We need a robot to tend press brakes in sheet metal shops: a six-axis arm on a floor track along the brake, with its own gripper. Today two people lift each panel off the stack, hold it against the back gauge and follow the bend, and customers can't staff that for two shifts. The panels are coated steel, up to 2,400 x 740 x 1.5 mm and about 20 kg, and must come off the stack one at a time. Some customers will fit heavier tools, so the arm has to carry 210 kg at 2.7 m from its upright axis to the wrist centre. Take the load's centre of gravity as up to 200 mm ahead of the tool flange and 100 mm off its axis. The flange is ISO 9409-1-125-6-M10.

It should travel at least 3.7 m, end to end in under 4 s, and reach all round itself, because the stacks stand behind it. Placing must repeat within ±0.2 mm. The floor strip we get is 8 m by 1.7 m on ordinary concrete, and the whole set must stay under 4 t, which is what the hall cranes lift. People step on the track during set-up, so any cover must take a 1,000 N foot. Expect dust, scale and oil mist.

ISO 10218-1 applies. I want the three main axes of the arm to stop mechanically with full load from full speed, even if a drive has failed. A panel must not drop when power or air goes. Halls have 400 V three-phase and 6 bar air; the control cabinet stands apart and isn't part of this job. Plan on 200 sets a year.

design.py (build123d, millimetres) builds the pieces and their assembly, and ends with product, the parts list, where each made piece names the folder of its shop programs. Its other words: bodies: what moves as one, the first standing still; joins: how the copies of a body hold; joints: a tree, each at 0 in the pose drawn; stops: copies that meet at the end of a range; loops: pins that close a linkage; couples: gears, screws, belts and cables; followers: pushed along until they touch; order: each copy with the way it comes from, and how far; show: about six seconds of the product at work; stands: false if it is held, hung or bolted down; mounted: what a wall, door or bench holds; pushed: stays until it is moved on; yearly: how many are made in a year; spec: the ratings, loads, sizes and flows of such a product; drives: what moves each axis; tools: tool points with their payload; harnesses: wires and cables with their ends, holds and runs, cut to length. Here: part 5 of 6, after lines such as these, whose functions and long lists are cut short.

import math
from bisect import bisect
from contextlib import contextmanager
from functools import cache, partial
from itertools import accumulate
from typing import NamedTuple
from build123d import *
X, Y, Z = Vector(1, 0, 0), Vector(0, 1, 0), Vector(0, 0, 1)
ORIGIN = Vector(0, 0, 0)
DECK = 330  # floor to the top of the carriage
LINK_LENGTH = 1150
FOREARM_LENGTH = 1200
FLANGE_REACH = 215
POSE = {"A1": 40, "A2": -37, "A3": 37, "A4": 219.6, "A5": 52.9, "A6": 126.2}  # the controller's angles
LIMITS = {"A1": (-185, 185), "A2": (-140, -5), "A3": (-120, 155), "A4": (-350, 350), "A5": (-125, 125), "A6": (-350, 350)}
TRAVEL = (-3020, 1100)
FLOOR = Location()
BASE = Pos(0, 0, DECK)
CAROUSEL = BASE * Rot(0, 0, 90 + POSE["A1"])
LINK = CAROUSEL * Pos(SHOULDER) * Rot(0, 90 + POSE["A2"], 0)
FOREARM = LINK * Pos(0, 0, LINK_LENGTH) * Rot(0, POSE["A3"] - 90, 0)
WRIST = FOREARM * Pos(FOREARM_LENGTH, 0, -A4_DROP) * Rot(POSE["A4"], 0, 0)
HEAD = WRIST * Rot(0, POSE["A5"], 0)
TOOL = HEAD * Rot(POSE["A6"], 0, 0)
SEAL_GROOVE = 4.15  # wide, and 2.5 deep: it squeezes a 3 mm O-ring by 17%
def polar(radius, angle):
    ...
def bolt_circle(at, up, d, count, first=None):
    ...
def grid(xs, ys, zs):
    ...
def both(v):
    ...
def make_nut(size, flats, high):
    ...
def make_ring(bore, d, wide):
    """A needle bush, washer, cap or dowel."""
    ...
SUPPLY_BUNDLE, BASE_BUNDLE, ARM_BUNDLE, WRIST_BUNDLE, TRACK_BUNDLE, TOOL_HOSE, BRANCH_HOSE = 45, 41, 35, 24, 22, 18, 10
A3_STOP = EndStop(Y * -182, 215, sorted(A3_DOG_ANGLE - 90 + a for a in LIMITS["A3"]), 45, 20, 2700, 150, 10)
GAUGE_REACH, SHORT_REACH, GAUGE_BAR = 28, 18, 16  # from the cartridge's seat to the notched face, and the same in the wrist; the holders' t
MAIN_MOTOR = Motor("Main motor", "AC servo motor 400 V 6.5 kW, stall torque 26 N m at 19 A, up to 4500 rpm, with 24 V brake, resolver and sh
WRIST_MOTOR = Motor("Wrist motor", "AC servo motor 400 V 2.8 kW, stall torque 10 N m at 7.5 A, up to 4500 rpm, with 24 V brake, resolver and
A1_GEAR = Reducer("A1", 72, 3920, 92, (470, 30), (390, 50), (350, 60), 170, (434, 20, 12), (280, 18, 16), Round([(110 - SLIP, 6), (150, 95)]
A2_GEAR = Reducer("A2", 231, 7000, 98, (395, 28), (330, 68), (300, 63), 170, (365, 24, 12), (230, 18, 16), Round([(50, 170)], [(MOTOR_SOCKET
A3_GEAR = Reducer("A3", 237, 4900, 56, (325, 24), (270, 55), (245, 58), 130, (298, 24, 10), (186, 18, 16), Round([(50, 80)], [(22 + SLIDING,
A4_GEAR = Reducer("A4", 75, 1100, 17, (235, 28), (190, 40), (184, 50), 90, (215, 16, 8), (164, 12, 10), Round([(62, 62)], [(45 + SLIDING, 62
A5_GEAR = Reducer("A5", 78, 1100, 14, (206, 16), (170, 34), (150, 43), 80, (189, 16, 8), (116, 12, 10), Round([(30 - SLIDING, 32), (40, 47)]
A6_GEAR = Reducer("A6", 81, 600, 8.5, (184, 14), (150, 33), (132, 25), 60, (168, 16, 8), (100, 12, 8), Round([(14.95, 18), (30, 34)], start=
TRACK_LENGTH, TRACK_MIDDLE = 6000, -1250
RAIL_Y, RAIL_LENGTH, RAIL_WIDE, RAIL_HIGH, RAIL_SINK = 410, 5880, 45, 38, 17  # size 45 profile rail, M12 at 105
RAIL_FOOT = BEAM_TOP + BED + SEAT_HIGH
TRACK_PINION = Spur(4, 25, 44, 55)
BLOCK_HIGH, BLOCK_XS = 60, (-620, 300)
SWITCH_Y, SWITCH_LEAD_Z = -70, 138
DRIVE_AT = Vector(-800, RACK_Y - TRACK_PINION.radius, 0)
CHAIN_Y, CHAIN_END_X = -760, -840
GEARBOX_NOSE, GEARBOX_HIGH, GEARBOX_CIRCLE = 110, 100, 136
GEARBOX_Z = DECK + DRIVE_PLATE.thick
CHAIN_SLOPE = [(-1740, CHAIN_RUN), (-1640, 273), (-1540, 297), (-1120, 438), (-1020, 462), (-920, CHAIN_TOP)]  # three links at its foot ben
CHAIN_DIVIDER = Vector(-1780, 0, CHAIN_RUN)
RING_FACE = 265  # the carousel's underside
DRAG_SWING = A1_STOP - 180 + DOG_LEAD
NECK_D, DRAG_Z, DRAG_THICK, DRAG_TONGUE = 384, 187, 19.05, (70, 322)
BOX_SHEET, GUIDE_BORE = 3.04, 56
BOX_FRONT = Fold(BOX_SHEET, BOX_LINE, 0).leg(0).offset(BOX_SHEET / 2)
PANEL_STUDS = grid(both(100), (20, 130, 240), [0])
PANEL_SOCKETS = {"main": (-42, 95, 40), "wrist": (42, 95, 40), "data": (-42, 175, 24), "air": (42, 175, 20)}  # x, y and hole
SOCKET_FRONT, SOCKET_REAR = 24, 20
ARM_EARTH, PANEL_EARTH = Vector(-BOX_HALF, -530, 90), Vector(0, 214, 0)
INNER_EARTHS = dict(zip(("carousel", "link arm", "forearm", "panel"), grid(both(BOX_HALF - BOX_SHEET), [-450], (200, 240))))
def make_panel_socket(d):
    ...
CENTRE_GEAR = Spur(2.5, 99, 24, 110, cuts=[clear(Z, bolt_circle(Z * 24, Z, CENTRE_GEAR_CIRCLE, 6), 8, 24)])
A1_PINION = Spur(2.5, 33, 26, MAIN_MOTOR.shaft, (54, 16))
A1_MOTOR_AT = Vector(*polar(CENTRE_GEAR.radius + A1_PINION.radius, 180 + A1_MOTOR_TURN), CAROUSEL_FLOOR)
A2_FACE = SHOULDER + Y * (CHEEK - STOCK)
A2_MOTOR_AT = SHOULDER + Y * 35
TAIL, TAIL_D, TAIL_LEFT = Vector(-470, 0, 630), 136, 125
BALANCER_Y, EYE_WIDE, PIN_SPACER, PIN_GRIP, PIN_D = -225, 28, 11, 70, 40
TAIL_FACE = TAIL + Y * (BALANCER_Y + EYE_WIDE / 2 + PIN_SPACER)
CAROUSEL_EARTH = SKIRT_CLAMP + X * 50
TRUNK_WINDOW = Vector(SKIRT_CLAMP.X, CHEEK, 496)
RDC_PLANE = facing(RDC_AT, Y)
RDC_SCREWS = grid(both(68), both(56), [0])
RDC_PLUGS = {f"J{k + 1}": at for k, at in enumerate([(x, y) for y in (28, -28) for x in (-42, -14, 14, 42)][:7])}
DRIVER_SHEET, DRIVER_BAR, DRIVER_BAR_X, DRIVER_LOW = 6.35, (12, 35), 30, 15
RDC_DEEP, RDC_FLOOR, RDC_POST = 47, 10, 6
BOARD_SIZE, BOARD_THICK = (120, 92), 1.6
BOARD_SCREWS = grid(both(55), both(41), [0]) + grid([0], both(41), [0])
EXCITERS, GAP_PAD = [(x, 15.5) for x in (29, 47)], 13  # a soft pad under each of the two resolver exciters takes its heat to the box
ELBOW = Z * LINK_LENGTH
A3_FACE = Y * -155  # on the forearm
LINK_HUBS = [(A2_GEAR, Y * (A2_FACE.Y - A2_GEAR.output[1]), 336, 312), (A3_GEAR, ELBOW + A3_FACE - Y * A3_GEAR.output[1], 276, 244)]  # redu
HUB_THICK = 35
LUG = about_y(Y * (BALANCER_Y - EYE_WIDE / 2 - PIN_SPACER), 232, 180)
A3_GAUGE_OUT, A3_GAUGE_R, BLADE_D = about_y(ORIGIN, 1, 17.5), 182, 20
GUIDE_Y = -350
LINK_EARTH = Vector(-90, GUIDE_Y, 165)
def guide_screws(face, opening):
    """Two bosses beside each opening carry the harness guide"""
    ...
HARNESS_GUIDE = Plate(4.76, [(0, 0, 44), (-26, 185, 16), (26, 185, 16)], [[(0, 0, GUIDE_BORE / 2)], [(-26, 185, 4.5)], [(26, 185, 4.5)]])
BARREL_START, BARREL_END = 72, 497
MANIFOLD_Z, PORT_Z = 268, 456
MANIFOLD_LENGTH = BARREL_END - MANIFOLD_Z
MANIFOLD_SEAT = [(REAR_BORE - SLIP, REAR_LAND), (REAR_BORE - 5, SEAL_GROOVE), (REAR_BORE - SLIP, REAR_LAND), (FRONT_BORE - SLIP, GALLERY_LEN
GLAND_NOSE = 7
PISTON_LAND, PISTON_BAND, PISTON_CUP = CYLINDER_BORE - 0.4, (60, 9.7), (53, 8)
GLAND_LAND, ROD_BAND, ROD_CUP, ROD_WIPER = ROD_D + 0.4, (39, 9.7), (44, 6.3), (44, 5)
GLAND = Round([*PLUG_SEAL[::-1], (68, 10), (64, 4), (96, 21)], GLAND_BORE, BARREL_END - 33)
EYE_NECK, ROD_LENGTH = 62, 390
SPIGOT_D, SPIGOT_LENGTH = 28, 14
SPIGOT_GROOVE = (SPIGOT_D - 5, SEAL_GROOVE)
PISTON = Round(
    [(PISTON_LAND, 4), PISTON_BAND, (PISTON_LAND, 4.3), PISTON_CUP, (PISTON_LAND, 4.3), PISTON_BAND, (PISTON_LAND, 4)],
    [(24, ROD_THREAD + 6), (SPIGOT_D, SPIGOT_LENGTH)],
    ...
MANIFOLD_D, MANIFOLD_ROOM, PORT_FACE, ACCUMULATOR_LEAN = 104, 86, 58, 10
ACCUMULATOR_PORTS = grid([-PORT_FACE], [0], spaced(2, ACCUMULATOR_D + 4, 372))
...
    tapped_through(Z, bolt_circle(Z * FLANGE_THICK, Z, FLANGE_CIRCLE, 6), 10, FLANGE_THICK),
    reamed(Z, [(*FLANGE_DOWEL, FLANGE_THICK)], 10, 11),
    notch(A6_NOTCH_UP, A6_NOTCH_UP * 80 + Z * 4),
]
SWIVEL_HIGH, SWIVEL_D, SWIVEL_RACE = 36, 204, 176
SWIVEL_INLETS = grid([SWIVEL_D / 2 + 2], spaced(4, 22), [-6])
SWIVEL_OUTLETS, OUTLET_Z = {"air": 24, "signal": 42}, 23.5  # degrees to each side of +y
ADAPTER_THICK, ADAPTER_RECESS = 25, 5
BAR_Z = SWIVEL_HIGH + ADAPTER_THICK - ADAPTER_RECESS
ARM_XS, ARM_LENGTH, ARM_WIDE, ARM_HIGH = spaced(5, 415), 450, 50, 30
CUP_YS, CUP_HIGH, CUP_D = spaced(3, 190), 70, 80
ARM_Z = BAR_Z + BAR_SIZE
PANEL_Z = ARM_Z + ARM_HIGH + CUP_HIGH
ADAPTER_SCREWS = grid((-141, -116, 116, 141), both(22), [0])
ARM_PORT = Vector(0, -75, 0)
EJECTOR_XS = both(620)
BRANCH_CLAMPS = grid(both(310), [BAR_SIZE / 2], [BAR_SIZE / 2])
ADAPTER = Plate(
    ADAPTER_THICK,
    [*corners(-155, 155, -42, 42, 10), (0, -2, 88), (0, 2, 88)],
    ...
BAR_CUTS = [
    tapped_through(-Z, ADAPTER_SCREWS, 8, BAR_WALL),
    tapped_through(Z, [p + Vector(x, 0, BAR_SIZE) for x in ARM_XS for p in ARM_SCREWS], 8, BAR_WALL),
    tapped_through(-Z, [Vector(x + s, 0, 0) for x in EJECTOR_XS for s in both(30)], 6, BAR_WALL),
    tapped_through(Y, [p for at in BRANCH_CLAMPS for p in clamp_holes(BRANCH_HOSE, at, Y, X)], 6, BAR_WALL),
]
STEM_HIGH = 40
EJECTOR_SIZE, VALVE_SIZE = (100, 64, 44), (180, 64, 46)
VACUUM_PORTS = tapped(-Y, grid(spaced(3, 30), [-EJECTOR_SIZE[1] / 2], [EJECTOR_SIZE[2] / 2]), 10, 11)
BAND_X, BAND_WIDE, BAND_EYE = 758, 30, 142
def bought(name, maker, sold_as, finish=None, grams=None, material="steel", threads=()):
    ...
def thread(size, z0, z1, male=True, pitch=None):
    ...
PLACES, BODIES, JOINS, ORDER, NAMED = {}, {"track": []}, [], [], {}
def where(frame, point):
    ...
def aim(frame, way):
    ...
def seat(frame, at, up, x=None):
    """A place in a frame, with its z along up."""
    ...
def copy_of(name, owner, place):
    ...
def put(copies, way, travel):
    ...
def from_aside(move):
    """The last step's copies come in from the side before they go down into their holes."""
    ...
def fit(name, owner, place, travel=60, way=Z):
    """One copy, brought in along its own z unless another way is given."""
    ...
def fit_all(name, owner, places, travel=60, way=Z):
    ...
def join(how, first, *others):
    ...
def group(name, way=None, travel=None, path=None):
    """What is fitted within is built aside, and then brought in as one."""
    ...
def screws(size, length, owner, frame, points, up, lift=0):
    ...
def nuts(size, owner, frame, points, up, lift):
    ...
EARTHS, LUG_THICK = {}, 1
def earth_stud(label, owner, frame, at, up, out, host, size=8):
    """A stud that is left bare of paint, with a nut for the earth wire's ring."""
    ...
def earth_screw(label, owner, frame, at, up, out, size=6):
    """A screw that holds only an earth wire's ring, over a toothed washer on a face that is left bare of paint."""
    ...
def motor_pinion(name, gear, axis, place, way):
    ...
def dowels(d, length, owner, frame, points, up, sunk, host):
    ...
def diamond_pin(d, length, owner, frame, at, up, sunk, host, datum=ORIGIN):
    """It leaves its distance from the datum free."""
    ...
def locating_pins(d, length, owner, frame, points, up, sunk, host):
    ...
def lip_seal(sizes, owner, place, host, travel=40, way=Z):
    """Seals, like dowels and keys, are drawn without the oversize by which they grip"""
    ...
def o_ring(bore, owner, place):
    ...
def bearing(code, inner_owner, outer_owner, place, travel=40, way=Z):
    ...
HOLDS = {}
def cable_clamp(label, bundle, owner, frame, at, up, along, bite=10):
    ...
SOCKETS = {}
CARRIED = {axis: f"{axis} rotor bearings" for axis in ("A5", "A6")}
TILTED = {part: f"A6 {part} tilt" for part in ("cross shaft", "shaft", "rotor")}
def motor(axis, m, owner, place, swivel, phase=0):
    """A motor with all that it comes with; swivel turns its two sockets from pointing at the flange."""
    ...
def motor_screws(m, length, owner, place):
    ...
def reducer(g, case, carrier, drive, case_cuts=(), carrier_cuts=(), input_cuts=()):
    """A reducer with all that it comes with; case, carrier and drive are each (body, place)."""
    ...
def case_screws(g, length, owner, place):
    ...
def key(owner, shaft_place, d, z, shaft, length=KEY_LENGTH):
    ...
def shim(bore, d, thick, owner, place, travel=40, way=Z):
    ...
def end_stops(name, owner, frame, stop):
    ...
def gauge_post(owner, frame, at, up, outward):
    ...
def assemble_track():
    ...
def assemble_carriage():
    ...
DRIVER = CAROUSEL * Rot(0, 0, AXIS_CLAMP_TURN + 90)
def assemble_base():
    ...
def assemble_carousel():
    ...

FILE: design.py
REAR_PIVOT, FRONT_PIVOT = where(CAROUSEL, TAIL + Y * BALANCER_Y), where(LINK, (LUG.X, BALANCER_Y, LUG.Z))
BALANCER_SPAN = (FRONT_PIVOT - REAR_PIVOT).length
BALANCER = Plane(REAR_PIVOT, x_dir=aim(CAROUSEL, Y).cross(FRONT_PIVOT - REAR_PIVOT), z_dir=FRONT_PIVOT - REAR_PIVOT).location


def assemble_balancer():
    along = lambda z: BALANCER * Pos(0, 0, z)
    rod = BALANCER_SPAN - EYE_NECK - ROD_LENGTH

    def eye(name, owner, pin_owner, z, neck, away):
        """Its shoulder lies between the bearing and the casting, so the eye cannot walk off; its seat opens away from the casting."""
        place = seat(BALANCER, Z * z - away * (EYE_WIDE / 2 + 4), away, neck)
        with group(name.lower(), aim(BALANCER, -neck), 40):
            join("press", fit(name, owner, place), bearing("GE40", pin_owner, owner, place * Pos(0, 0, 4))[1])

    def packing(owner, z, steps, rings):
        """Seals and bands, each in its groove and with its lips to the oil; the wiper's point outward."""
        for step in steps:
            if step in rings:
                name, up = rings[step]
                fit(name, owner, seat(BALANCER, Z * (z + step[1] / 2) - up * (step[1] / 2 - 0.1), up), 60)
                if step in (PISTON_BAND, ROD_BAND):
                    ORDER[-1] = {"put": ORDER[-1]["put"], "in_place": "wound"}
            z += step[1]

    with group("balancer", aim(BALANCER, -X), 400):
        fit("Barrel", "cylinder", BALANCER)
        for (d, wide), z in zip(MANIFOLD_SEAT, accumulate(length for _, length in MANIFOLD_SEAT)):
            if wide == SEAL_GROOVE:
                o_ring(d, "cylinder", along(MANIFOLD_Z + z - SEAL_GROOVE / 2))
        manifold = BALANCER * Rot(0, 0, ACCUMULATOR_LEAN)
        fit("Manifold", "cylinder", manifold, MANIFOLD_LENGTH + 10)
        with group("piston", aim(BALANCER, -Z), 700):  # from the foot's end, so that its seal passes no port
            fit("Piston rod", "piston", along(rod))
            o_ring(SPIGOT_GROOVE[0], "piston", along(rod - SPIGOT_LENGTH + 5 + SEAL_GROOVE / 2))
            fit("Piston", "piston", along(rod), 50, -Z)
            packing("piston", rod + PISTON.start, PISTON.outside, {PISTON_BAND: ("Piston band", -Z), PISTON_CUP: ("Piston seal", -Z)})
        with group("gland", aim(BALANCER, Z), 420):
            fit("Gland", "cylinder", BALANCER)
            o_ring(58, "cylinder", along(GLAND.start + GLAND_NOSE - SEAL_GROOVE / 2) * Rot(180, 0, 0))
            packing("cylinder", GLAND.start, GLAND.inside, {ROD_BAND: ("Rod band", Z), ROD_CUP: ("Rod seal", Z), ROD_WIPER: ("Rod wiper", -Z)})
        eye("Rod eye", "piston", "link arm", BALANCER_SPAN, -Z, Y)
        fit("Cylinder foot", "cylinder", BALANCER, way=-Z)
        eye("Rear eye", "cylinder", "carousel", 0, Z, -Y)
        for at in ACCUMULATOR_PORTS:
            fit("Accumulator", "cylinder", seat(manifold, at, -X), 150)
        for name, at in zip(("Filling valve", "Pressure gauge"), SERVICE_PORTS):
            fit(name, "cylinder", seat(manifold, at, X), 20)
        fit("Pin collar", "carousel", seat(CAROUSEL, TAIL_FACE, -Y), 20, -Z)
        fit("Pin collar", "link arm", seat(LINK, LUG, Y), 20, -Z)
    grip = PIN_GRIP + PIN_SPACER + EYE_WIDE
    for owner, frame, head in (("carousel", CAROUSEL, TAIL_FACE - Y * (PIN_SPACER + EYE_WIDE)), ("link arm", LINK, LUG - Y * PIN_GRIP)):
        fit("Balancer pin", owner, seat(frame, head, -Y), grip + 10)
        fit("Pin washer", owner, seat(frame, head + Y * grip, Y), 20)
        screws(12, 25, owner, frame, [head + Y * grip], Y, PIN_WASHER.thick)


KEY_WAY = aim(WRIST, -Y)  # the side on which the long shafts carry their keys
SHAFT_LINE = Plane(where(FOREARM, on_a4(0)), x_dir=KEY_WAY, z_dir=aim(FOREARM, X)).location


def on_shaft(x):
    return SHAFT_LINE * Pos(0, 0, x)


def drive_shaft(axis, bush=None):
    """A long shaft with the bushes in its bore, brought in from the rear."""
    s, owner = SHAFTS[axis], f"{axis} shaft"
    with group(owner, aim(FOREARM, -X), s.end - FOREARM_REAR + 20):
        shaft = fit(owner, owner, SHAFT_LINE)
        for x, side in s.bushes:
            join("press", fit(bush, owner, on_shaft(x), s.needle_seats + 4, side), shaft)
        shim(s.d, s.d + 4, SUPPORT_RING, owner, on_shaft(s.shoulder), way=-Z)
    if not s.spline:
        key(owner, SHAFT_LINE, *s.front_key, shaft, FRONT_KEY)
    return shaft


def assemble_forearm():
    case = seat(FOREARM, A3_FACE, -Y)
    with group("forearm", aim(FOREARM, Y), 120):
        fit("Forearm", "forearm", FOREARM)
        lip_seal((30, 47, 7), "forearm", seat(case, -Z * (A3_GEAR.spigot[1] + 3), -Z), "Forearm-1", 80, -Z)  # its lip faces the reducer
        reducer(A3_GEAR, ("forearm", case), ("link arm", seat(LINK, ELBOW + A3_FACE, -Y)), ("A3 rotor", case))
        case_screws(A3_GEAR, 45, "forearm", case)
        place, shaft = seat(FOREARM, A3_MOTOR_AT, Y), seat(FOREARM, ORIGIN, Y)
        with group("A3 motor", aim(place, Z), 300):
            motor("A3", MAIN_MOTOR, "forearm", place, (-60, -60))
            key("A3 rotor", shaft, 22, A3_KEY_Y, join("press", fit("A3 shaft", "A3 rotor", shaft, way=-Z), NAMED["A3", "rotor"]), A3_KEY_LENGTH)
        motor_screws(MAIN_MOTOR, 35, "forearm", place)
        end_stops("Elbow buffer", "forearm", FOREARM, A3_STOP)
        gauge_post("forearm", FOREARM, FOREARM_GAUGE, -Y, A3_GAUGE_OUT)
    screws(16, 60, "link arm", LINK, A3_GEAR.output_holes(LINK_HUBS[1][1], Y), -Y, HUB_THICK)
    for gear, face, _, opening in LINK_HUBS:
        place = seat(LINK, (0, GUIDE_Y, face.Z), -Y, -X if face.Z else X)
        with group(f"{gear.axis} harness guide", aim(place, Z), 60):
            fit("Harness guide", "link arm", place)
            if gear is A2_GEAR:
                HOLDS["A2"] = {"by": fit("Guide bush", "link arm", place), "at": where(place, Z * 2), "along": aim(place, Z)}
            else:
                fit("Slide bush", "link arm", place)
        screws(8, 16, "link arm", LINK, guide_screws(face, opening), -Y, HARNESS_GUIDE.thick)
    lip_seal((SHAFTS["A4"].d, 62, 8), "forearm", seat(FOREARM, on_a4(BULKHEAD[0] + 14), X), "Forearm-1", 100, -Z)
    tube = drive_shaft("A4", "Large needle bush")  # a fitting sleeve covers its key seat while it passes the seal
    inner, outer = bearing("6909", "A4 shaft", "forearm", on_shaft(BULKHEAD[0]), 90, -Z)  # one sleeve presses both rings home
    join("press", outer, "Forearm-1")
    join("press", inner, tube)
    housing = seat(FOREARM, on_a4(0), X)
    fit("Input housing", "forearm", housing)
    screws(10, 40, "forearm", housing, INPUT_HOUSING_CUTS[0].points, Z, INPUT_FLANGE)
    band = housing * Pos(0, 0, BAND_X) * Rot(0, 0, 25)
    HOLDS["band"] = {"by": join("clamp", fit("Hose band", "forearm", band, 140), "Input housing-1"), "at": where(band, (0, BAND_EYE, BAND_WIDE / 2)), "along": aim(band, Z)}
    case = seat(FOREARM, A4_FACE, X)
    reducer(A4_GEAR, ("forearm", case), ("wrist", seat(WRIST, X * (A4_FACE.X - FOREARM_LENGTH), X)), ("A4 shaft", on_shaft(A4_FACE.X)))
    collar = case * Pos(0, 0, A4_GEAR.flange[1])
    screws(8, 45, "forearm", collar, COVERED_SCREWS, Z)
    fit("Wrist collar", "forearm", collar)
    screws(8, 70, "forearm", collar, COLLAR_SCREWS, Z, COLLAR_GRIP)
    drive_shaft("A5", "Small needle bush")
    drive_shaft("A6")


def shaft_end(owner, place, z, up):
    """A washer and a screw that keep a gear on its shaft."""
    fit("Shaft washer", owner, seat(place, Z * z, up), 100)
    screws(5, 10, owner, place, [Z * z], up, 2)


def cross_shaft(owner, cup_owner, host_owner, place):
    """A cross shaft with its bearings, whose cups slide into their seat; place is the apex of its mitre gear."""
    with group(owner, aim(place, Z), 110):
        shaft = fit("Cross shaft", owner, place)
        for z, inward in ((CROSS_FLOOR, Z), (-TRUNNION_END - CROSS_SHIM, -Z)):
            join("press", bearing("30202", owner, cup_owner, seat(place, Z * z, inward), 50, -Z)[0], shaft)
        shim(15, 21, CROSS_FLOOR - SMALL_MITRE.back, owner, place * Pos(0, 0, SMALL_MITRE.back), way=-Z)
        key(owner, place, 15, CROSS_KEYS[0], shaft)
    shim(28, CROSS_BEARING[0], CROSS_SHIM, host_owner, place * Pos(0, 0, -TRUNNION_END - CROSS_SHIM))
    return shaft


def retainer(owner, frame, at):
    place = seat(frame, at + Y * TRUNNION_END, -Y)
    fit("Retainer", owner, place)
    screws(4, 12, owner, place, bolt_circle(ORIGIN, Z, RETAINER_CIRCLE, 4), Z, RETAINER.thick)


def assemble_stub_shafts():
    line = on_shaft(FOREARM_LENGTH)
    at = lambda x: line * Pos(0, 0, x)
    neck = fit("Wrist body", "wrist", WRIST)
    lip_seal((STUB_JOURNAL, WEB_BORE, 7), "wrist", seat(WRIST, X * (WEB[0] + 7), -X), neck, 160, -Z)
    join("press", fit("Stub needle bearing", "wrist", at(WEB[1] - 20.5), 150), neck)
    # The large gear is laid in first, and is backed through the nose while its shaft is pressed in.
    NAMED["A5", "mitre"] = fit("Large mitre gear", "A5 shaft", seat(WRIST, ORIGIN, -X, -Y), 36, -Z)
    from_aside(aim(WRIST, Y * 200))
    with group("stub shafts", aim(WRIST, -X), 270):
        hollow = fit("A5 stub", "A5 shaft", line)
        join("press", fit("Open needle bush", "A5 shaft", at(STUB_FRONT - NEEDLE_WIDE - 0.5), 20), hollow)
        join("press", fit("Open needle bush", "A5 shaft", at(SOCKET_FLOOR + 4), 100, -Z), hollow)
        join("press", fit("Stub seal", "A5 shaft", at(SOCKET_FLOOR + 0.5), 90, -Z), hollow)
        join("press", fit("Spline seal", "A5 shaft", at(A5_STUB.start + 0.5), 10, -Z), hollow)
        inner, outer = bearing("6909", "A5 shaft", "wrist", at(STUB_BEARING), 30, -Z)
        join("press", inner, hollow)
        shim(30, 40, MITRE_SHIM, "A5 shaft", at(STUB_FRONT - STUB_SEAT))
        key("A5 shaft", line, 30, A5_STUB_KEY[0], hollow, A5_STUB_KEY[1])
        fit("Thrust bearing", TILTED["shaft"], at(SOCKET_FLOOR - THRUST_WIDE), 80, -Z)
        solid = fit("A6 stub", "A6 shaft", line, 250, -Z)
        fit("Thrust bearing", TILTED["shaft"], at(STUB_FRONT), 30)
        key("A6 shaft", line, 15, A6_STUB_KEY, solid)
    join("press", outer, neck)
    join("press", NAMED["A5", "mitre"], hollow)
    rear = seat(WRIST, X * STUB_BEARING, -X)
    fit("Stub retainer", "wrist", rear)
    screws(4, 12, "wrist", rear, STUB_RETAINER_SCREWS, Z, STUB_RETAINER.thick)
    NAMED["A6", "mitre"] = join("press", fit("Small mitre gear", "A6 shaft", seat(WRIST, ORIGIN, -X, -Y), 110, -Z), solid)
    shaft_end("A6 shaft", line, A6_STUB.end, Z)
    join("press", fit("Nose cap", "wrist", seat(WRIST, X * 51, X)), neck)


def assemble_wrist():
    right = aim(WRIST, -Y)
    with group("wrist body", aim(WRIST, X), 150):
        assemble_stub_shafts()
    for side in (Z, -Z):
        screws(10, 40, "wrist", WRIST, [p for p in WRIST_SCREWS if p.dot(side) > 0], X, WRIST_FLANGE + 2)
        ORDER[-1]["travel"] += 10  # out of the collar's mouth
        from_aside(aim(WRIST, side) * 200)
    fit("Short zero cartridge", "forearm", seat(PLACES["Wrist collar"][0], A4_GAUGE, -X), GAUGE_REACH)
    case = seat(WRIST, A5_FACE, Y)
    half_pitch = Rot(0, 0, 180 / LARGE_MITRE.teeth)
    with group("A5 reducer", -right, 150):
        reducer(A5_GEAR, ("wrist", case), ("head", seat(HEAD, A5_FACE, Y)), ("A5 input", case * half_pitch), input_cuts=[A5_INPUT_THREAD])
        shim(30, 40, MITRE_SHIM, "A5 input", seat(WRIST, Y * LARGE_MITRE.back, Y), way=-Z)
        key("A5 input", case * half_pitch, 30, A5_GEAR.key[0], NAMED["A5", "input"], A5_GEAR.key[1])
        NAMED["A5", "last mitre"] = fit("Large mitre gear", "A5 input", seat(WRIST, ORIGIN, Y) * half_pitch, 40, -Z)
        fit("Gear washer", "A5 input", seat(WRIST, Y * LARGE_MITRE.front, -Y), 20)
        screws(6, 16, "A5 input", WRIST, [Y * LARGE_MITRE.front], -Y, 2.5)
    case_screws(A5_GEAR, 35, "wrist", case)
    half_pitch = Rot(0, 0, 180 / SMALL_MITRE.teeth)
    cover = seat(WRIST, ORIGIN, -Y)
    first = cover * half_pitch
    turn = POSE["A5"] + 180 / SMALL_MITRE.teeth
    second = seat(HEAD, CROSS_AT, -Y) * Rot(0, 0, turn)
    idler = seat(HEAD, IDLER_AT + Y * TRUNNION_END, -Y) * Rot(0, 0, -turn * CROSS_GEAR.teeth / IDLER_GEAR.teeth)
    last = Rot(0, 0, -POSE["A5"])
    with group("trunnion cover", right, 80):
        fit("Trunnion cover", "wrist", cover)
        o_ring(SIDE_BORE - 5, "wrist", seat(cover, Z * (TRUNNION_COVER.start + COVER_GROOVE + SEAL_GROOVE / 2), -Z))
        first_shaft = cross_shaft("A6 first cross shaft", TILTED["cross shaft"], "wrist", first)
        NAMED["A6", "first mitre"] = join("press", fit("Small mitre gear", "A6 first cross shaft", first, 30, -Z), first_shaft)
        shaft_end("A6 first cross shaft", first, MITRE_FRONT, -Z)
    screws(5, 20, "wrist", cover, TRUNNION_COVER_CUTS[0].points, Z)
    for name, points in (("Wrist buffer", A5_BUFFERS), ("Taper plug", WRIST_PLUGS)):
        for at in points:
            fit(name, "wrist", seat(WRIST, at, outward(at)), 15)
    cable_clamp("neck", TOOL_HOSE, "wrist", WRIST, NECK_CLAMP, Z, Y)
    cheek = seat(HEAD, Y * LEFT_CHEEK, Y)
    with group("tilting housing", right, 260):
        housing = fit("Tilting housing", "head", HEAD)
        lip_seal(TRUNNION_SEAL, "head", seat(HEAD, Y * (TRUNNION_END + TRUNNION_BEARING[1] + 0.2), Y), housing, 60, -Z)
        join("press", fit("Idler pin", "head", idler), housing)
        dowels(10, 40, "head", HEAD, [TORQUE_PIN], X, 15, housing)
        locating_pins(10, 24, "head", cheek, CHEEK_DOWELS, Z, 13, housing)
        second_shaft = cross_shaft("A6 second cross shaft", "head", "head", second)
        retainer("head", HEAD, CROSS_AT)
        NAMED["A6", "second mitre"] = join("press", fit("Small mitre gear", "A6 second cross shaft", second, MITRE_SEAT + 2, -Z), second_shaft)
        from_aside(aim(HEAD, X * 110))
        fit("Taper plug", "head", seat(HEAD, HEAD_PLUG, HEAD_PLUG_UP, Y), 15)
    inner, outer = bearing("NU1010", "wrist", "head", seat(WRIST, Y * (TRUNNION_END + TRUNNION_BEARING[1]), -Y), 60)
    join("press", inner, "Trunnion cover-1")
    join("press", outer, housing)
    retainer("wrist", WRIST, ORIGIN)
    for word, place, shaft in (("first", first, first_shaft), ("second", second, second_shaft)):
        owner = f"A6 {word} cross shaft"
        shim(15, 21, CROSS_GEAR_Z + TRUNNION_END, owner, place * Pos(0, 0, -TRUNNION_END))
        key(owner, place, 15, CROSS_KEYS[1], shaft)
        NAMED["A6", f"{word} gear"] = join("press", fit("Cross gear", owner, place * Pos(0, 0, CROSS_GEAR_Z), 40), shaft)
        shaft_end(owner, place, CROSS_GEAR_Z + CROSS_GEAR.wide, Z)
    shim(15, 21, IDLER_COLLAR, "head", idler)
    fit("Thrust bearing", "head", idler * Pos(0, 0, IDLER_COLLAR), 40)
    with group("idler", right, 40):
        place = idler * Pos(0, 0, IDLER_COLLAR + THRUST_WIDE + 0.05)
        join("press", fit("Idler gear", "A6 idler", place), fit("Open needle bush", "A6 idler", place * Pos(0, 0, 1), 25))
    cover = seat(HEAD, Y * CHEEK_OUTER, -Y)
    fit("Thrust bearing", "head", cover * Pos(IDLER_AT - Z * THRUST_WIDE), 20)
    fit("Oval cover", "head", cover)
    screws(6, 16, "head", cover, OVAL_SCREWS, Z, OVAL_GRIP)
    ORDER[-1]["travel"] += OVAL_HIGH
    fit("Taper plug", "head", cover * Pos(*OVAL_PLUG, OVAL_HIGH), 15)
    fit("Fork cheek", "head", cheek)
    screws(10, 30, "head", cheek, A5_GEAR.output_holes(Z * FORK_HIGH, Z), Z, FORK_GRIP - FORK_HIGH)
    screws(12, 35, "head", cheek, [(*p, FORK_HIGH) for p in CHEEK_SCREWS], Z, FORK_GRIP - FORK_HIGH)
    join("press", fit("Hub cap", "head", cheek * Pos(0, 0, FORK_HIGH - HUB_CAP_RIM), 20), "Fork cheek-1")
    fit("Zero cartridge", "head", cheek * Pos(FORK_GAUGE), GAUGE_REACH + 12)
    cable_clamp("cheek", TOOL_HOSE, "head", cheek, FORK_CLAMP, Z, X)
    case = seat(HEAD, A6_FACE, X)
    with group("A6 reducer", aim(HEAD, X), 100):
        reducer(A6_GEAR, ("head", case), ("flange", seat(TOOL, A6_FACE, X)), ("A6 input", case * last))
        shim(15, 21, MITRE_SHIM, "A6 input", seat(HEAD, CROSS_AT + X * SMALL_MITRE.back, X), way=-Z)
        key("A6 input", case * last, 15, A6_GEAR.key[0], NAMED["A6", "input"], A6_GEAR.key[1])
        NAMED["A6", "last mitre"] = join("glue", fit("Small mitre gear", "A6 input", seat(HEAD, CROSS_AT, X) * last, 30, -Z), NAMED["A6", "input"])
    case_screws(A6_GEAR, 30, "head", case)
    flange = seat(TOOL, X * (FLANGE_REACH - FLANGE_THICK), X)
    fit("Tool flange", "flange", flange)
    screws(8, 20, "flange", flange, TOOL_FLANGE_CUTS[0].points, Z, -9)


def assemble_wrist_drive():
    front = WHEEL_XS["A4"] + WHEEL_WIDE
    shim(45, 52, BULKHEAD[0] - front, "A4 shaft", on_shaft(front), 90, -Z)
    for axis, s in SHAFTS.items():
        key(f"{axis} shaft", SHAFT_LINE, *s.rear_key, f"{axis} shaft-1", WHEEL_KEY)
        join("press", fit(f"{axis} wheel", f"{axis} shaft", on_shaft(WHEEL_XS[axis]), 90, -Z), f"{axis} shaft-1")  # warmed, it slides up to its stop
        d, thick = s.rear_key[0], WHEEL_GAP - 0.1
        washer = bought(f"Wheel washer {d}", partial(make_ring, d + 0.1, d + 5, thick), f"bronze thrust washer {d}x{d + 5}x{thick}", "bronze", material="bronze")
        fit(washer, f"{axis} shaft", on_shaft(WHEEL_XS[axis] - thick - 0.05), 90, -Z)
    plate = FOREARM * REAR_PLANE.offset(-MOTOR_PLATE_THICK).location
    locating_pins(8, 20, "forearm", FOREARM * REAR_PLANE.location, PLATE_DOWELS, -Z, 11, "Forearm-1")
    join("press", bearing("6002", "A6 shaft", "forearm", on_shaft(SHAFTS["A6"].start), way=-Z)[0], "A6 shaft-1")
    fit("Motor plate", "forearm", plate, 40, -Z)
    screws(8, 35, "forearm", plate, PLATE_SCREWS, -Z)
    for axis, side, swivel in (("A6", -Y, (90, 90)), ("A5", Y, (-30, -30)), ("A4", Y, (-30, -30))):
        centre = on_a4(0) + Vector(0, *MOTOR_SPOTS[axis])
        angle = MOTOR_ANGLES[axis]
        tooth = angle + 180 - (POSE["A4"] + 180 - angle) * STAGES[axis] + 180 / PINIONS[axis].teeth
        place = seat(FOREARM, WRIST_MOTORS_AT[axis], -X, side)
        with group(f"{axis} motor", aim(place, Z), 120):
            motor(axis, WRIST_MOTOR, "forearm", place, swivel, (0 if side.Y > 0 else 180) - tooth)
            x, up = (WHEEL_XS[axis] - 1, X) if axis == "A6" else (WHEEL_XS[axis] + WHEEL_WIDE, -X)
            name = "Wrist pinion" if axis == "A5" else f"{axis} pinion"
            NAMED[axis, "pinion"] = motor_pinion(name, PINIONS[axis], axis, seat(FOREARM, centre + X * x, up, Vector(0, *polar(1, tooth))), aim(FOREARM, X))
        motor_screws(WRIST_MOTOR, 30, "forearm", place)
    for at in FOREARM_PLUGS:
        fit("Oil plug", "forearm", seat(FOREARM, at, outward(at)), 20)
    fit("Valve block", "forearm", FOREARM * Pos(VALVE_AT))
    screws(6, 45, "forearm", FOREARM * Pos(VALVE_AT), grid(both(80), [0], [VALVE_SIZE[2] - 10]), Z)
    earth_screw("forearm", "forearm", FOREARM, FOREARM_EARTH, Z, Y)
    cable_clamp("front", ARM_BUNDLE, "forearm", FOREARM, FRONT_CLAMP, Z, Y)
    cable_clamp("side", WRIST_BUNDLE, "forearm", FOREARM, SIDE_CLAMP, Z, -X)

def assemble_connector_panel():
    panel = BASE * BOX_FRONT.location
    with group("connector panel", aim(panel, Z), 60):
        earth_stud("panel", "carriage", panel, PANEL_EARTH, -Z, X, fit("Connector panel", "carriage", panel), 6)
        kinds = {40: ("Power socket", "M40 panel socket, 600 V"), 24: ("Data socket", "M23 panel socket"), 20: ("Air coupling", "bulkhead air coupling")}
        for label, (x, y, d) in PANEL_SOCKETS.items():
            name = bought(kinds[d][0], partial(make_panel_socket, d), kinds[d][1], "nickel", 3 * d, "brass", [thread(d, 0, -SOCKET_REAR, pitch=1.5)])
            nut = bought(f"Lock nut M{d}", partial(make_nut, d, d + 7, 5), f"lock nut M{d}x1.5", "nickel", material="brass", threads=[thread(d, 0, 5, False, 1.5)])
            place = panel * Pos(x, y, BOX_SHEET)
            socket = fit(name, "carriage", place)
            fit(nut, "carriage", panel * Pos(x, y, -5), 30, -Z)
            for side, z in (("outside", SOCKET_FRONT), ("inside", -SOCKET_REAR)):
                SOCKETS[label, side] = {"on": socket, "at": where(place, Z * z), "out": aim(place, (Z * z).normalized())}
    nuts(5, "carriage", panel, PANEL_STUDS, Z, BOX_SHEET)


def assemble_resolver_box():
    """For service the plugs are pulled from the well, and the box slides forward, down and out under the balancer."""
    rim = CAROUSEL * RDC_PLANE.location
    with group("resolver box", aim(rim, -Z), 300):
        fit("Resolver box", "carousel", rim * Pos(0, 0, -RDC_DEEP))
        board = rim * Pos(0, 0, RDC_FLOOR + RDC_POST - RDC_DEEP)
        fit_all("Board spacer", "carousel", [board * Pos(p - Z * RDC_POST) for p in BOARD_SCREWS])
        for soft in fit_all("Gap pad", "carousel", [board * Pos(*at, -RDC_POST) for at in EXCITERS]):
            join("glue", soft, "Resolver box-1")
        fit("Converter board", "carousel", board)
        screws(3, 12, "carousel", board, BOARD_SCREWS, Z, BOARD_THICK)
    screws(5, 55, "carousel", rim, RDC_SCREWS, -Z, RDC_DEEP)


GRIPPER, SWIVEL_AT = seat(TOOL, X * FLANGE_REACH, X), seat(HEAD, X * FLANGE_REACH, X)


def assemble_gripper():
    diamond_pin(10, 16, "flange", GRIPPER, FLANGE_DOWEL, Z, 8, "Tool flange-1")
    rotor, _ = put([copy_of("Swivel rotor", "flange", GRIPPER), copy_of("Swivel ring", "head", SWIVEL_AT)], aim(GRIPPER, Z), 60)
    diamond_pin(10, 16, "flange", GRIPPER * Pos(0, 0, SWIVEL_HIGH), FLANGE_DOWEL, Z, 8, rotor)
    adapter, bar = GRIPPER * Pos(0, 0, SWIVEL_HIGH - ADAPTER_RECESS), GRIPPER * Pos(0, 0, BAR_Z)
    fit("Adapter", "flange", adapter)
    screws(10, 60, "flange", adapter, ADAPTER.cuts[2].points, Z, -10.5)
    with group("gripper", aim(GRIPPER, Z), 100):
        fit("Gripper bar", "flange", bar)
        arms = [GRIPPER * Pos(x, 0, ARM_Z) for x in ARM_XS]
        fit_all("Cross arm", "flange", arms)
        screws(8, 40, "flange", bar, BAR_CUTS[1].points, Z, ARM_HIGH)
        for side in (1, -1):
            fit_all("Bore plug", "flange", [seat(arm, (0, side * ARM_LENGTH / 2, ARM_HIGH / 2), Y * side) for arm in arms])
        fit_all("Hose fitting", "flange", [seat(arm, ARM_PORT, -Z) for arm in arms], 15)
        for place in [arm * Pos(0, y, ARM_HIGH) for arm in arms for y in CUP_YS]:
            put([copy_of("Cup stem", "flange", place), copy_of("Suction cup", "flange", place * Pos(0, 0, STEM_HIGH))], aim(place, Z), 20)
        for x in EJECTOR_XS:
            place = seat(bar, X * x, -Z, -X)
            fit("Ejector", "flange", place)
            screws(6, 45, "flange", place, grid(both(30), [0], [EJECTOR_SIZE[2] - 10]), Z)
        ports = [seat(place, at, -Y) for place in PLACES["Ejector"] for at in VACUUM_PORTS.points[::-1]]
        fit("Bore plug", "flange", ports.pop(4), 15)
        fit_all("Hose fitting", "flange", ports, 15)
        for k, at in enumerate(BRANCH_CLAMPS, 1):
            cable_clamp(f"branch {k}", BRANCH_HOSE, "flange", bar, at, Y, X * math.copysign(1, at.X))
    for side in (X, -X):
        screws(8, 25, "flange", adapter, [p for p in ADAPTER_SCREWS if p.dot(side) > 0], -Z, -9)
        from_aside(aim(adapter, side * 40))
        ORDER[-1]["path"].append(aim(adapter, Y * 400))
    fit("Panel", "flange", GRIPPER * Pos(0, 0, PANEL_Z))


for stage in (assemble_track, assemble_carriage, assemble_base, assemble_carousel, assemble_forearm, assemble_wrist, assemble_wrist_drive, assemble_connector_panel, assemble_resolver_box, assemble_balancer, assemble_gripper):
    stage()

# ---------------------------------------------------------------- Joints and drives


def hinge(name, on, frame, at, axis, moves=None):
    limits = {"range": [v - POSE[name] for v in LIMITS[name]]} if name in LIMITS else {}
    return {"name": name, "type": "hinge", "on": on, "moves": moves or name, "at": where(frame, at), "axis": aim(frame, axis)} | limits


JOINTS = [
    {"name": "track", "type": "slide", "on": "track", "moves": "carriage", "at": [BLOCK_XS[1], RAIL_Y, RAIL_FOOT + 20], "axis": X, "range": TRAVEL},
    hinge("A1", "carriage", BASE, Z * RING_FACE, Z, "carousel"),
    hinge("A2", "carousel", CAROUSEL, A2_FACE, Y, "link arm"),
    hinge("A3", "link arm", FOREARM, A3_FACE, Y, "forearm"),
    hinge("A4", "forearm", WRIST, WRIST_REAR, X, "wrist"),
    hinge("A5", "wrist", WRIST, ORIGIN, Y, "head"),
    hinge("A6", "head", HEAD, A6_FACE, X, "flange"),
    hinge("drag ring", "carriage", BASE, Z * DRAG_Z, Z) | {"range": both(DRAG_SWING)},
    hinge("cylinder", "carousel", BALANCER, ORIGIN, Y),
    {"name": "piston", "type": "slide", "on": "cylinder", "moves": "piston", "at": where(BALANCER, Z * BARREL_END), "axis": aim(BALANCER, Z)},
    hinge("track pinion", "carriage", FLOOR, DRIVE_AT + Z * DECK, Z),
    hinge("track rotor", "carriage", FLOOR, DRIVE_AT + Z * (GEARBOX_Z + GEARBOX_HIGH), Z),
    hinge("A1 input", "carousel", CAROUSEL, Z * RING_FACE, Z),
    hinge("A1 rotor", "carousel", CAROUSEL, A1_MOTOR_AT, Z),
    hinge("A2 rotor", "carousel", CAROUSEL, A2_MOTOR_AT, Y),
    hinge("A3 rotor", "forearm", FOREARM, A3_MOTOR_AT, Y),
    hinge("A4 shaft", "forearm", FOREARM, on_a4(BULKHEAD[0]), X),
    hinge("A5 input", "wrist", WRIST, A5_FACE, Y),
    hinge("A5 shaft", "wrist", WRIST, X * STUB_BEARING, X),
    hinge("A6 input", "head", HEAD, A6_FACE, X),
    hinge("A6 second cross shaft", "head", HEAD, CROSS_AT + Y * CHEEK_INNER, Y),
    hinge("A6 idler", "head", HEAD, IDLER_AT - Y * CROSS_GEAR_Z, Y),
    hinge(TILTED["cross shaft"], "wrist", WRIST, Y * CHEEK_INNER, Y),
    hinge("A6 first cross shaft", TILTED["cross shaft"], WRIST, Y * CHEEK_INNER, Y),
    hinge(TILTED["shaft"], "wrist", WRIST, X * WEB[1], X),
    hinge("A6 shaft", TILTED["shaft"], WRIST, X * WEB[1], X),
    *[hinge(races, "forearm", FOREARM, WRIST_MOTORS_AT[axis], X) for axis, races in CARRIED.items()],
    hinge(TILTED["rotor"], CARRIED["A6"], FOREARM, WRIST_MOTORS_AT["A6"], X),
    *[hinge(f"{axis} rotor", on, FOREARM, WRIST_MOTORS_AT[axis], X) for axis, on in (("A4", "forearm"), ("A5", CARRIED["A5"]), ("A6", TILTED["rotor"]))],
]
LOOPS = [{"between": ["piston", "link arm"], "at": FRONT_PIVOT, "axis": aim(CAROUSEL, Y)}]


def couple(follows, drive, ratio, *between, **more):
    return {"follows": follows, "drive": drive, "ratio": ratio, "between": [NAMED.get(b, b) for b in between]} | more


def geared(follows, g):
    return couple(follows, g.axis, g.ratio, (g.axis, "input"), (g.axis, "carrier"), unit=True)


GEARBOX_RATIO, A1_STAGE = 10, CENTRE_GEAR.teeth / A1_PINION.teeth
COUPLES = [
    couple("track pinion", "track", math.degrees(1 / TRACK_PINION.radius), "Track pinion-1", "Rack-4"),  # it runs on over the other segments
    couple("track rotor", "track pinion", GEARBOX_RATIO, "Gearbox input-1", "Gearbox output-1", unit=True),
    geared("A1 input", A1_GEAR),
    couple("A1 rotor", "A1 input", -A1_STAGE, "A1 pinion-1", "Centre gear-1"),
    geared("A2 rotor", A2_GEAR),
    geared("A3 rotor", A3_GEAR),
    geared("A4 shaft", A4_GEAR),
    geared("A5 input", A5_GEAR),
    couple("A5 shaft", "A5 input", 1, ("A5", "mitre"), ("A5", "last mitre")),
    geared("A6 input", A6_GEAR),
    couple("A6 second cross shaft", "A6 input", 1, ("A6", "second mitre"), ("A6", "last mitre")),
    couple("A6 idler", "A6 second cross shaft", -CROSS_GEAR.teeth / IDLER_GEAR.teeth, "Idler gear-1", ("A6", "second gear")),
    couple("A6 first cross shaft", "A6 idler", -IDLER_GEAR.teeth / CROSS_GEAR.teeth, ("A6", "first gear"), "Idler gear-1"),
    couple("A6 shaft", "A6 first cross shaft", -1, ("A6", "mitre"), ("A6", "first mitre")),
    *[couple(f"{axis} rotor", f"{axis} shaft", -STAGES[axis], (axis, "pinion"), f"{axis} wheel-1") for axis in WHEELS],
    *[couple(races, "A4", -STAGES[axis], (axis, "pinion"), f"{axis} wheel-1") for axis, races in CARRIED.items()],
    couple(TILTED["cross shaft"], "A5", 1, ("A6", "first gear"), "Idler gear-1"),
    couple(TILTED["shaft"], TILTED["cross shaft"], -1, ("A6", "mitre"), ("A6", "first mitre")),
    couple(TILTED["rotor"], TILTED["shaft"], -STAGES["A6"], ("A6", "pinion"), "A6 wheel-1"),
]
EFFICIENCY = 0.8
MITRE_TORQUE = 28  # N m that the small mitre gears endure, reversing


def drive(g, m, stage, speed, **more):
    """What the motor gives through its gearing, or what gears and reducer bear, whichever is least."""
    most = MITRE_TORQUE if g is A6_GEAR else math.inf
    rated, peak = (round(min(min(torque * stage, most) * g.ratio * EFFICIENCY, limit)) for torque, limit in zip(m.torque, (g.rated, 2.5 * g.rated)))
    return {"joint": g.axis, "by": [NAMED[g.axis, "motor"], NAMED[g.axis, "rotor"]], "rated": rated, "peak": peak, "speed": speed, "brake": True} | more


THRUST = [round(torque * GEARBOX_RATIO * 0.87 * 1000 / TRACK_PINION.radius) for torque in MAIN_MOTOR.torque]
DRIVES = [
    {"joint": "track", "by": [NAMED["track", "motor"], NAMED["track", "rotor"]], "rated": THRUST[0], "peak": THRUST[1], "speed": 1500, "brake": True},
    drive(A1_GEAR, MAIN_MOTOR, A1_STAGE, 123),
    drive(A2_GEAR, MAIN_MOTOR, 1, 115),  # with the balancer and 210 kg at the flange, it holds 4.3 kN m at most, anywhere in its range
    drive(A3_GEAR, MAIN_MOTOR, 1, 112),
    drive(A4_GEAR, WRIST_MOTOR, STAGES["A4"], 179),
    drive(A5_GEAR, WRIST_MOTOR, STAGES["A5"], 172) | {"with": "A4"},
    drive(A6_GEAR, WRIST_MOTOR, STAGES["A6"], 219) | {"with": "A4"},  # and with A5
]


# ---------------------------------------------------------------- Wiring
# The controller, its servo drivers, contactors and stop buttons stand in a cabinet of their own; its cables end in the trough.
# Supply rails, all from the cabinet and fused there:
#   400 V three-phase from seven servo drivers: 19 A (55 A peak) to track, A1, A2 and A3; 7.5 A (21 A peak) to A4, A5 and A6
#   24 V brake outputs, 1 A each, in the motor cables; the stop circuit drops drivers and brakes together
#   24 V, 1.5 A for the converter board, the valve block, the two ejectors and the three limit switches
#   compressed air, 6 bar
# A1 to A3: panel socket "main", one cable each. A4 to A6: panel socket "wrist". The track motor has its own two cables.
# Resolvers (7 V, 50 mA each) and thermistors of A1 to A6: inputs J1 to J6 of the converter board, which reports by J7 and the "data" socket.
# Valve block: bus cable from the "data" socket, hose from the "air" coupling. Each ejector: a hose and an IO-Link cable from the valve block,
# through the rotary feed-through on A6, for its valves and vacuum switch.
# Limit switches: one cable each to the cabinet's inputs.
# Earth: a core to each motor, and a 10 mm2 wire each to the connector box, the track frame and the trough.
# From the box, 10 mm2 go on to base and carriage, and 4 mm2 to its panel, the carousel, the link arm and the forearm.

COLOURS = ["white", "brown", "green", "yellow", "grey", "pink", "blue", "red", "black"]  # twisted in pairs; the ninth is the screen's drain wire
DATA_NETS, VALVE_NETS = ["+24V", "GND", "DATA_A", "DATA_B"], ["VALVE_24V", "VALVE_0V", "BUS_A", "BUS_B"]
VALVE_PINS = (1, 3, 2, 4)  # M12, A-coded: 24 V on 1, 0 V on 3, the bus pair on 2 and 4
EARTH_WIRE, BOND_WIRE = "10 mm2 flex green-yellow", "4 mm2 flex green-yellow"
BONDED_LINKS = list(INNER_EARTHS)[:3]
ARM_AXES = {"main": ("A1", "A2", "A3"), "wrist": ("A4", "A5", "A6")}
PANEL_PLUGS = {"main": "M40 18", "wrist": "M40 18", "data": "M23 8", "air": "fitting"}


def resolver_nets(axis):
    exciter = "EXC1" if axis in ARM_AXES["main"] else "EXC2"
    return [f"{exciter}+", f"{exciter}-", f"{axis}_SIN+", f"{axis}_SIN-", f"{axis}_COS+", f"{axis}_COS-", f"{axis}_TEMP", "GND", "SCREEN"]


def signal_cable(nets, d, start, end, first=0, last=0, amps=0.1, pins=None):
    """The cores go to the far end's pins in turn, unless these are given."""
    cores = [[net, str(first + k + 1), str(pins[k] if pins else last + k + 1), COLOURS[k], amps] for k, net in enumerate(nets)]
    return {"kind": f"{len(nets)}x0.25 screened robot cable", "d": d, "from": start, "to": end, "cores": cores}


def motor_cable(axis, start, end, first=0, last=0):
    """The cores follow the 5 + PE servo insert, whose third place is the leading earth contact."""
    size, d, amps = (1.5, 9.3, WRIST_MOTOR.amps) if axis in WHEELS else (6, 15, MAIN_MOTOR.amps)
    cores = [("U", "black", amps), ("V", "brown", amps), ("PE", "green-yellow", 0), ("BRAKE+", "red 0.5 mm2", 1), ("BRAKE-", "blue 0.5 mm2", 1), ("W", "grey", amps)]
    cores = [[f"{axis}_{net}", str(first + k + 1), str(last + k + 1), colour, load] for k, (net, colour, load) in enumerate(cores)]
    return {"kind": f"6x{size} screened robot cable", "d": d, "from": start, "to": end, "cores": cores}


def hose(d, start, end):
    return {"kind": f"PU hose {d}x{round(0.7 * d)}", "d": d, "from": start, "to": end}


def port(on, by, frame, at, out):
    return {"on": on, "by": by, "at": where(frame, at), "out": aim(frame, out)}


def breakout(frame, at, along):
    return {"at": where(frame, at), "along": aim(frame, Vector(along).normalized())}


def run(start, end, frame=FLOOR, *points, **words):
    via = [start, LENGTHS[start][end], *[where(frame, p) for p in points], end]
    return {"via": via} | words if words else via


# Free lengths, from each end or hold to the next
LENGTHS = {
    **{label: {"box": length} for label, length in zip(PANEL_PLUGS, (180, 180, 200, 200))},
    **{f"{link} stud": {"box": length} for link, length in zip(BONDED_LINKS, (230, 260, 230))},
    **{f"{label} stud": {label: length} for label, length in (("panel", 200), ("base", 185), ("carriage", 250))},
    "box": {"coil": 2450},
    "coil": {"tube": 365},
    "tube": {"A1": 163},
    "A1": {"A1 power": 320, "A2 power": 450, "skirt": 285},
    "skirt": {"signals": 230, "A2": 720, "carousel": 125},
    "signals": {"J3": 170, "J4": 155, "J5": 250, "J6": 230, "J7": 215},
    "A2": {"front": 2100, "link arm": 270},
    "front": {"valve air": 305, "valve bus": 270, "A3 power": 340, "A3 resolver": 375, "side": 415, "forearm": 125},
    "side": {"A4 power": 270, "A4 resolver": 285, "A5 pair": 270, "A6 pair": 490},
    "A5 pair": {"A5 power": 170, "A5 resolver": 145},
    "A6 pair": {"A6 power": 80, "A6 resolver": 115},
    "J1": {"A1 resolver": 355},
    "J2": {"A2 resolver": 490},
    "cabinet": {"trough": 310},
    "trough": {"divider": 3025},
    "divider": {"shelf": 1013},
    "shelf": {"main plug": 855, "wrist plug": 940, "data plug": 910, "air plug": 1095, "deck": 525, "earth": 860},
    "earth": {"cabinet": 107},
    "deck": {"track power": 735, "track resolver": 770},
    **{f"switch {k}": {"cabinet": length} for k, length in enumerate((240, 520, 240), 1)},
    **{f"{end} {k}": {"band": length} for end, length in (("valve", 295), ("link", 260)) for k in (1, 2)},
    "band": {"neck": 900},
    "neck": {"cheek": 540},
    "cheek": {f"{kind} inlet {k}": length for kind, length in (("air", 175), ("signal", 145)) for k in (1, 2)},
    **{f"{kind} outlet {k}": {f"branch {k}": length} for kind, length in (("air", 320), ("signal", 255)) for k in (1, 2)},
    **{f"branch {k}": {f"ejector {k}": 365, f"sensor {k}": 252} for k in (1, 2)},
    "ejector": {f"arm {k}": length for k, length in enumerate((250, 275, 670, 245, 250), 1)},
}


def arm_harness():
    ends = {label: SOCKETS[label, "inside"] | {"by": by} for label, by in PANEL_PLUGS.items()}
    for label in ("main", "wrist", "data"):
        ends[label] |= {"drawn": ends[label]["on"], "on": "Connector panel-1", "fitted_in_place": True, "keyed": f"insert coded {label}"}
    ends |= {f"{axis} {kind}": end for (axis, kind), end in SOCKETS.items() if axis in POSE}
    ends |= {ref: {"board": "Converter board-1", "ref": ref, "fitted_in_place": True, "keyed": "each under its own grommet"} for ref in RDC_PLUGS}
    valves = FOREARM * Pos(VALVE_AT + Z * 22)
    ends |= {"valve air": port("Valve block-1", "fitting", valves, (-20, 32, 0), Y), "valve bus": port("Valve block-1", "M12 4", valves, (-55, 32, 0), Y)}
    ends |= {label: EARTHS[label] for link in BONDED_LINKS for label in (f"{link} stud", link)}
    holds = {label: HOLDS[label] for label in ("box", "coil", "A1", "skirt", "A2", "front", "side")}
    holds["box"] |= {"after": "@connector panel"}  # until the panel is on, the harness slides in the bush
    holds["tube"] = {"tie": "Driver bar-1", "at": where(DRIVER, (DRIVER_BAR_X - (DRIVER_BAR[0] + BASE_BUNDLE) / 2, 0, 250)), "along": Z, "after": "Axis clamp-1"}
    holds |= {"signals": breakout(CAROUSEL, (80, -20, 535), (-1, 0, 3)), "A5 pair": breakout(FOREARM, (-265, 120, 50), (-2, 0, -3)), "A6 pair": breakout(FOREARM, (-370, -160, 125), (0, -1, -3))}
    cheek = lambda ref, z: RDC_PLANE.from_local_coords((*RDC_PLUGS[ref], z))
    # The coil in the base slides on its mat and winds like a clock spring, from 1.6 turns at one end of A1's range to 2.6 at the other.
    coil = [(25, -285, 108), (120, -210, 75), *[(*polar(215 - angle / 8, angle), 25) for angle in range(0, 660, 40)]]
    up_the_tube = [(98, 58, 54), (55, 88, 76), (12, 80, 106), (-8, 48, 136), (-6, 14, 180)]
    up_the_link = [where(LINK, (0, y, z)) for y, z in ((-275, 50), (-270, 250), (-280, 900), (-285, LINK_LENGTH - 55), (GUIDE_Y, LINK_LENGTH))]
    round_the_elbow = [where(FOREARM, p) for p in ((15, -440, -15), (160, -540, -20), (290, -420, 70), (265, -200, 150))]
    runs = [
        *[run(label, "box") for label in PANEL_PLUGS],
        *[run(f"{link} stud", "box", BASE, (INNER_EARTHS[link].X / 2, -500, 165)) for link in BONDED_LINKS],
        run("box", "coil", BASE, *coil, cover="braid"),
        run("coil", "tube", DRIVER, *up_the_tube, cover="braid"),
        run("tube", "A1", cover="braid"),
        run("skirt", "carousel", CAROUSEL, CAROUSEL_EARTH + Vector(-22, -60, 12)),
        run("A2", "link arm", LINK, (-30, -300, 0), (-70, -320, 30), LINK_EARTH + Vector(0, -4, -80)),
        run("front", "forearm", FOREARM, (232, 65, 152)),
        run("A1", "A1 power", CAROUSEL, (15, 25, 510), (10, 100, 580)),
        run("A1", "A2 power", CAROUSEL, (25, 0, 500), (120, 0, 520), (210, 50, 530)),
        run("A1", "skirt", CAROUSEL, (15, -30, 485), TRUNK_WINDOW - X * 8, cover="tape"),
        run("skirt", "signals", CAROUSEL, TRUNK_WINDOW + Vector(20, 0, -12), (85, -45, 490), cover="tape"),
        *[run("signals", ref, CAROUSEL, cheek(ref, 55), cheek(ref, 5)) for ref in list(RDC_PLUGS)[2:]],
        run("skirt", "A2", CAROUSEL, (65, -380, 478), (205, -530, 575), (345, -420, 672), cover="sleeve"),
        run("A2", "front", FLOOR, *up_the_link, *round_the_elbow, cover="sleeve"),
        run("front", "valve air", FOREARM, (275, 100, 160), (340, 125, 145), (385, 80, 132)),
        run("front", "valve bus", FOREARM, (265, 100, 160), (310, 140, 145), (350, 110, 132)),
        *[run("front", f"A3 {kind}", FOREARM, (235, 110, 180), (160, y, 175)) for kind, y in (("power", 180), ("resolver", 210))],
        run("front", "side", FOREARM, (215, 95, 180), (90, 110, 195), cover="sleeve"),
        *[run("side", f"A4 {kind}") for kind in ("power", "resolver")],
        run("side", "A5 pair", FOREARM, (-200, 125, 150), cover="sleeve"),
        run("side", "A6 pair", FOREARM, (-220, 80, 190), (-340, -60, 195), cover="sleeve"),
        *[run(f"{axis} pair", f"{axis} {kind}") for axis in ("A5", "A6") for kind in ("power", "resolver")],
    ]
    cables = [
        *[motor_cable(axis, label, f"{axis} power", 6 * k) for label, axes in ARM_AXES.items() for k, axis in enumerate(axes)],
        *[signal_cable(resolver_nets(f"A{k}"), 6, f"J{k}", f"A{k} resolver") for k in range(3, 7)],
        signal_cable(DATA_NETS, 5.4, "data", "J7", amps=0.4),
        signal_cable(VALVE_NETS, 5.4, "data", "valve bus", 4, amps=0.4, pins=VALVE_PINS),
        hose(10, "air", "valve air"),
    ]
    leads = [
        {
            "name": f"A{k} resolver lead",
            "after": HOLDS["side"]["by"],
            "ends": {label: ends.pop(label) for label in (f"J{k}", f"A{k} resolver")},
            "runs": [run(f"J{k}", f"A{k} resolver", CAROUSEL, cheek(f"J{k}", 5), cheek(f"J{k}", 45), *way)],
            "cables": [signal_cable(resolver_nets(f"A{k}"), 6, f"J{k}", f"A{k} resolver")],
        }
        for k, way in ((1, [(25, 30, 610), (10, 115, 635)]), (2, [(50, 30, 585), (190, 130, 545)]))
    ]
    wires = [["PE", f"{link} stud.1", f"{link}.1", BOND_WIRE] for link in BONDED_LINKS]
    return [{"name": "Arm", "after": HOLDS["side"]["by"], "ends": ends, "holds": holds, "runs": runs, "cables": cables, "wires": wires}, *leads]


def supply_harness():
    ends = {f"{label} plug": SOCKETS[label, "outside"] | {"by": by, "keyed": f"insert coded {label}"} for label, by in PANEL_PLUGS.items()}
    ends |= {f"track {kind}": SOCKETS["track", kind] for kind in ("power", "resolver")}
    ends["earth"] = EARTHS["arm"]
    ends["cabinet"] = {"by": "open", "at": HOLDS["trough"]["at"] + X * 300, "out": -X, "pitch": 0.5}
    holds = {label: HOLDS[label] for label in ("trough", "shelf", "deck")} | {"divider": {"by": "Chain upper run-1", "at": CHAIN_DIVIDER + Y * CHAIN_Y, "along": -X}}
    runs = [
        run("cabinet", "trough", cover="ties"),
        run("trough", "divider", chain=True) | {"in": "Chain upper run-1"},
        run("divider", "shelf", FLOOR, *[(x, CHAIN_Y, z) for x, z in CHAIN_SLOPE], cover="ties"),
        *[run("shelf", f"{label} plug", BASE, (-560, -785, 90), (-300, -815, 90), (x - 60, -815 + y / 3, y + 50)) for label, (x, y, _) in PANEL_SOCKETS.items()],
        run("shelf", "earth", BASE, (-560, -765, 90), (-300, -755, 70), (-135, -680, 85)),
        run("shelf", "deck", BASE, (-640, -735, 100), (-560, -585, 35), cover="grey sleeve"),
        *[run("deck", f"track {kind}", BASE, (-570, -150, 20), (-640, y, 40), (-683, y + 55, 140)) for kind, y in (("power", 80), ("resolver", 40))],
    ]
    cables = [
        *[motor_cable(axis, "cabinet", f"{label} plug", 6 * int(axis[1]), 6 * k) for label, axes in ARM_AXES.items() for k, axis in enumerate(axes)],
        motor_cable("track", "cabinet", "track power"),
        signal_cable([f"track_{net}" for net in ("EXC+", "EXC-", "SIN+", "SIN-", "COS+", "COS-", "TEMP+", "TEMP-")], 6, "cabinet", "track resolver", 42),
        signal_cable(DATA_NETS + VALVE_NETS, 6.8, "cabinet", "data plug", 50, amps=0.4),
        hose(10, "cabinet", "air plug"),
    ]
    return {"name": "Supply", "ends": ends, "holds": holds, "runs": runs, "cables": cables, "wires": [["PE", "cabinet.59", "earth.1", EARTH_WIRE]]}


def earth_lead(label):
    stud = EARTHS[label]
    ends = {"earth": stud, "cabinet": {"by": "open", "at": stud["at"] + stud["out"] * 115 + stud["row"] * 8, "out": -stud["out"]}}
    return {"name": f"Earth of the {label}", "ends": ends, "runs": [run("earth", "cabinet")], "wires": [["PE", "cabinet.1", "earth.1", EARTH_WIRE]]}


def earth_strap(label, wire):
    stud = f"{label} stud"
    return {"name": f"Earth of the {label}", "ends": {end: EARTHS[end] for end in (stud, label)}, "runs": [run(stud, label)], "wires": [["PE", f"{stud}.1", f"{label}.1", wire]]}


def switch_lead(k, place):
    side = aim(place, X)
    hole = X * TRACK_MIDDLE + side * (TRACK_LENGTH / 2) + Vector(0, SWITCH_Y + 8 * (k - 2), SWITCH_LEAD_Z)
    ends = {f"switch {k}": port(f"Limit switch-{k}", "M12 4", place, (32, 0, 16), X), "cabinet": {"by": "open", "at": hole + side * 40, "out": -side, "pitch": 1}}
    past = [hole + Vector(-x, -45, 0) for x in (300, 170)] if k == 2 else []
    cable = signal_cable(["SWITCH_24V", f"LIMIT_{k}", "SWITCH_0V"], 4.8, f"switch {k}", "cabinet")
    return {"name": f"Limit switch {k}", "after": f"Limit switch-{k}", "ends": ends, "runs": [run(f"switch {k}", "cabinet", FLOOR, *past)], "cables": [cable]}


def ejector_lines(k, air, signal):
    """The hose and the cable of one ejector, each between two ends."""
    return [hose(8, *(f"{end} {k}" for end in air)), signal_cable([f"GRIP{k}_{net}" for net in ("24V", "HELD", "0V", "LINK")], 4.8, *(f"{end} {k}" for end in signal), amps=0.2)]


def tool_hoses():
    """From the valve block to the feed-through's ring: one loop winds round the neck for A4, and a short one bends beside the cheek for A5."""
    valves, ends = FOREARM * Pos(VALVE_AT + Vector(VALVE_SIZE[0] / 2, 0, 22)), {}
    for k in (1, 2):
        ends[f"valve {k}"] = port("Valve block-1", "fitting", valves, (0, 18 * k - 36, -10), X)
        ends[f"link {k}"] = port("Valve block-1", "M12 4", valves, (0, 24 * k - 42, 11), X) | {"keyed": f"marked {k}"}
        ends[f"air inlet {k}"] = port("Swivel ring-1", "fitting", SWIVEL_AT, SWIVEL_INLETS[3 * k - 3], X)
        ends[f"signal inlet {k}"] = port("Swivel ring-1", "M12 4", SWIVEL_AT, SWIVEL_INLETS[k], X) | {"keyed": f"marked {k}"}
    round_the_neck = [(860, -68, 95), (935, -100, 45), (975, -105, -70), (975, -35, -165), (985, 70, -200), (992, 165, -150), (992, 150, -75)]
    beside_the_cheek = [(-205, 90, 75), (-170, 170, 55), (-90, 208, 20), (0, 198, 0)]
    runs = [
        *[run(f"{end} {k}", "band") for end in ("valve", "link") for k in (1, 2)],
        run("band", "neck", FOREARM, *round_the_neck, cover="sleeve"),
        run("neck", "cheek", WRIST, *beside_the_cheek, cover="sleeve"),
        *[run("cheek", f"{kind} inlet {k}") for kind in SWIVEL_OUTLETS for k in (1, 2)],
    ]
    cables = [line for k in (1, 2) for line in ejector_lines(k, ("valve", "air inlet"), ("link", "signal inlet"))]
    return {"name": "Tool hoses", "ends": ends, "holds": {label: HOLDS[label] for label in ("band", "neck", "cheek")}, "runs": runs, "cables": cables}
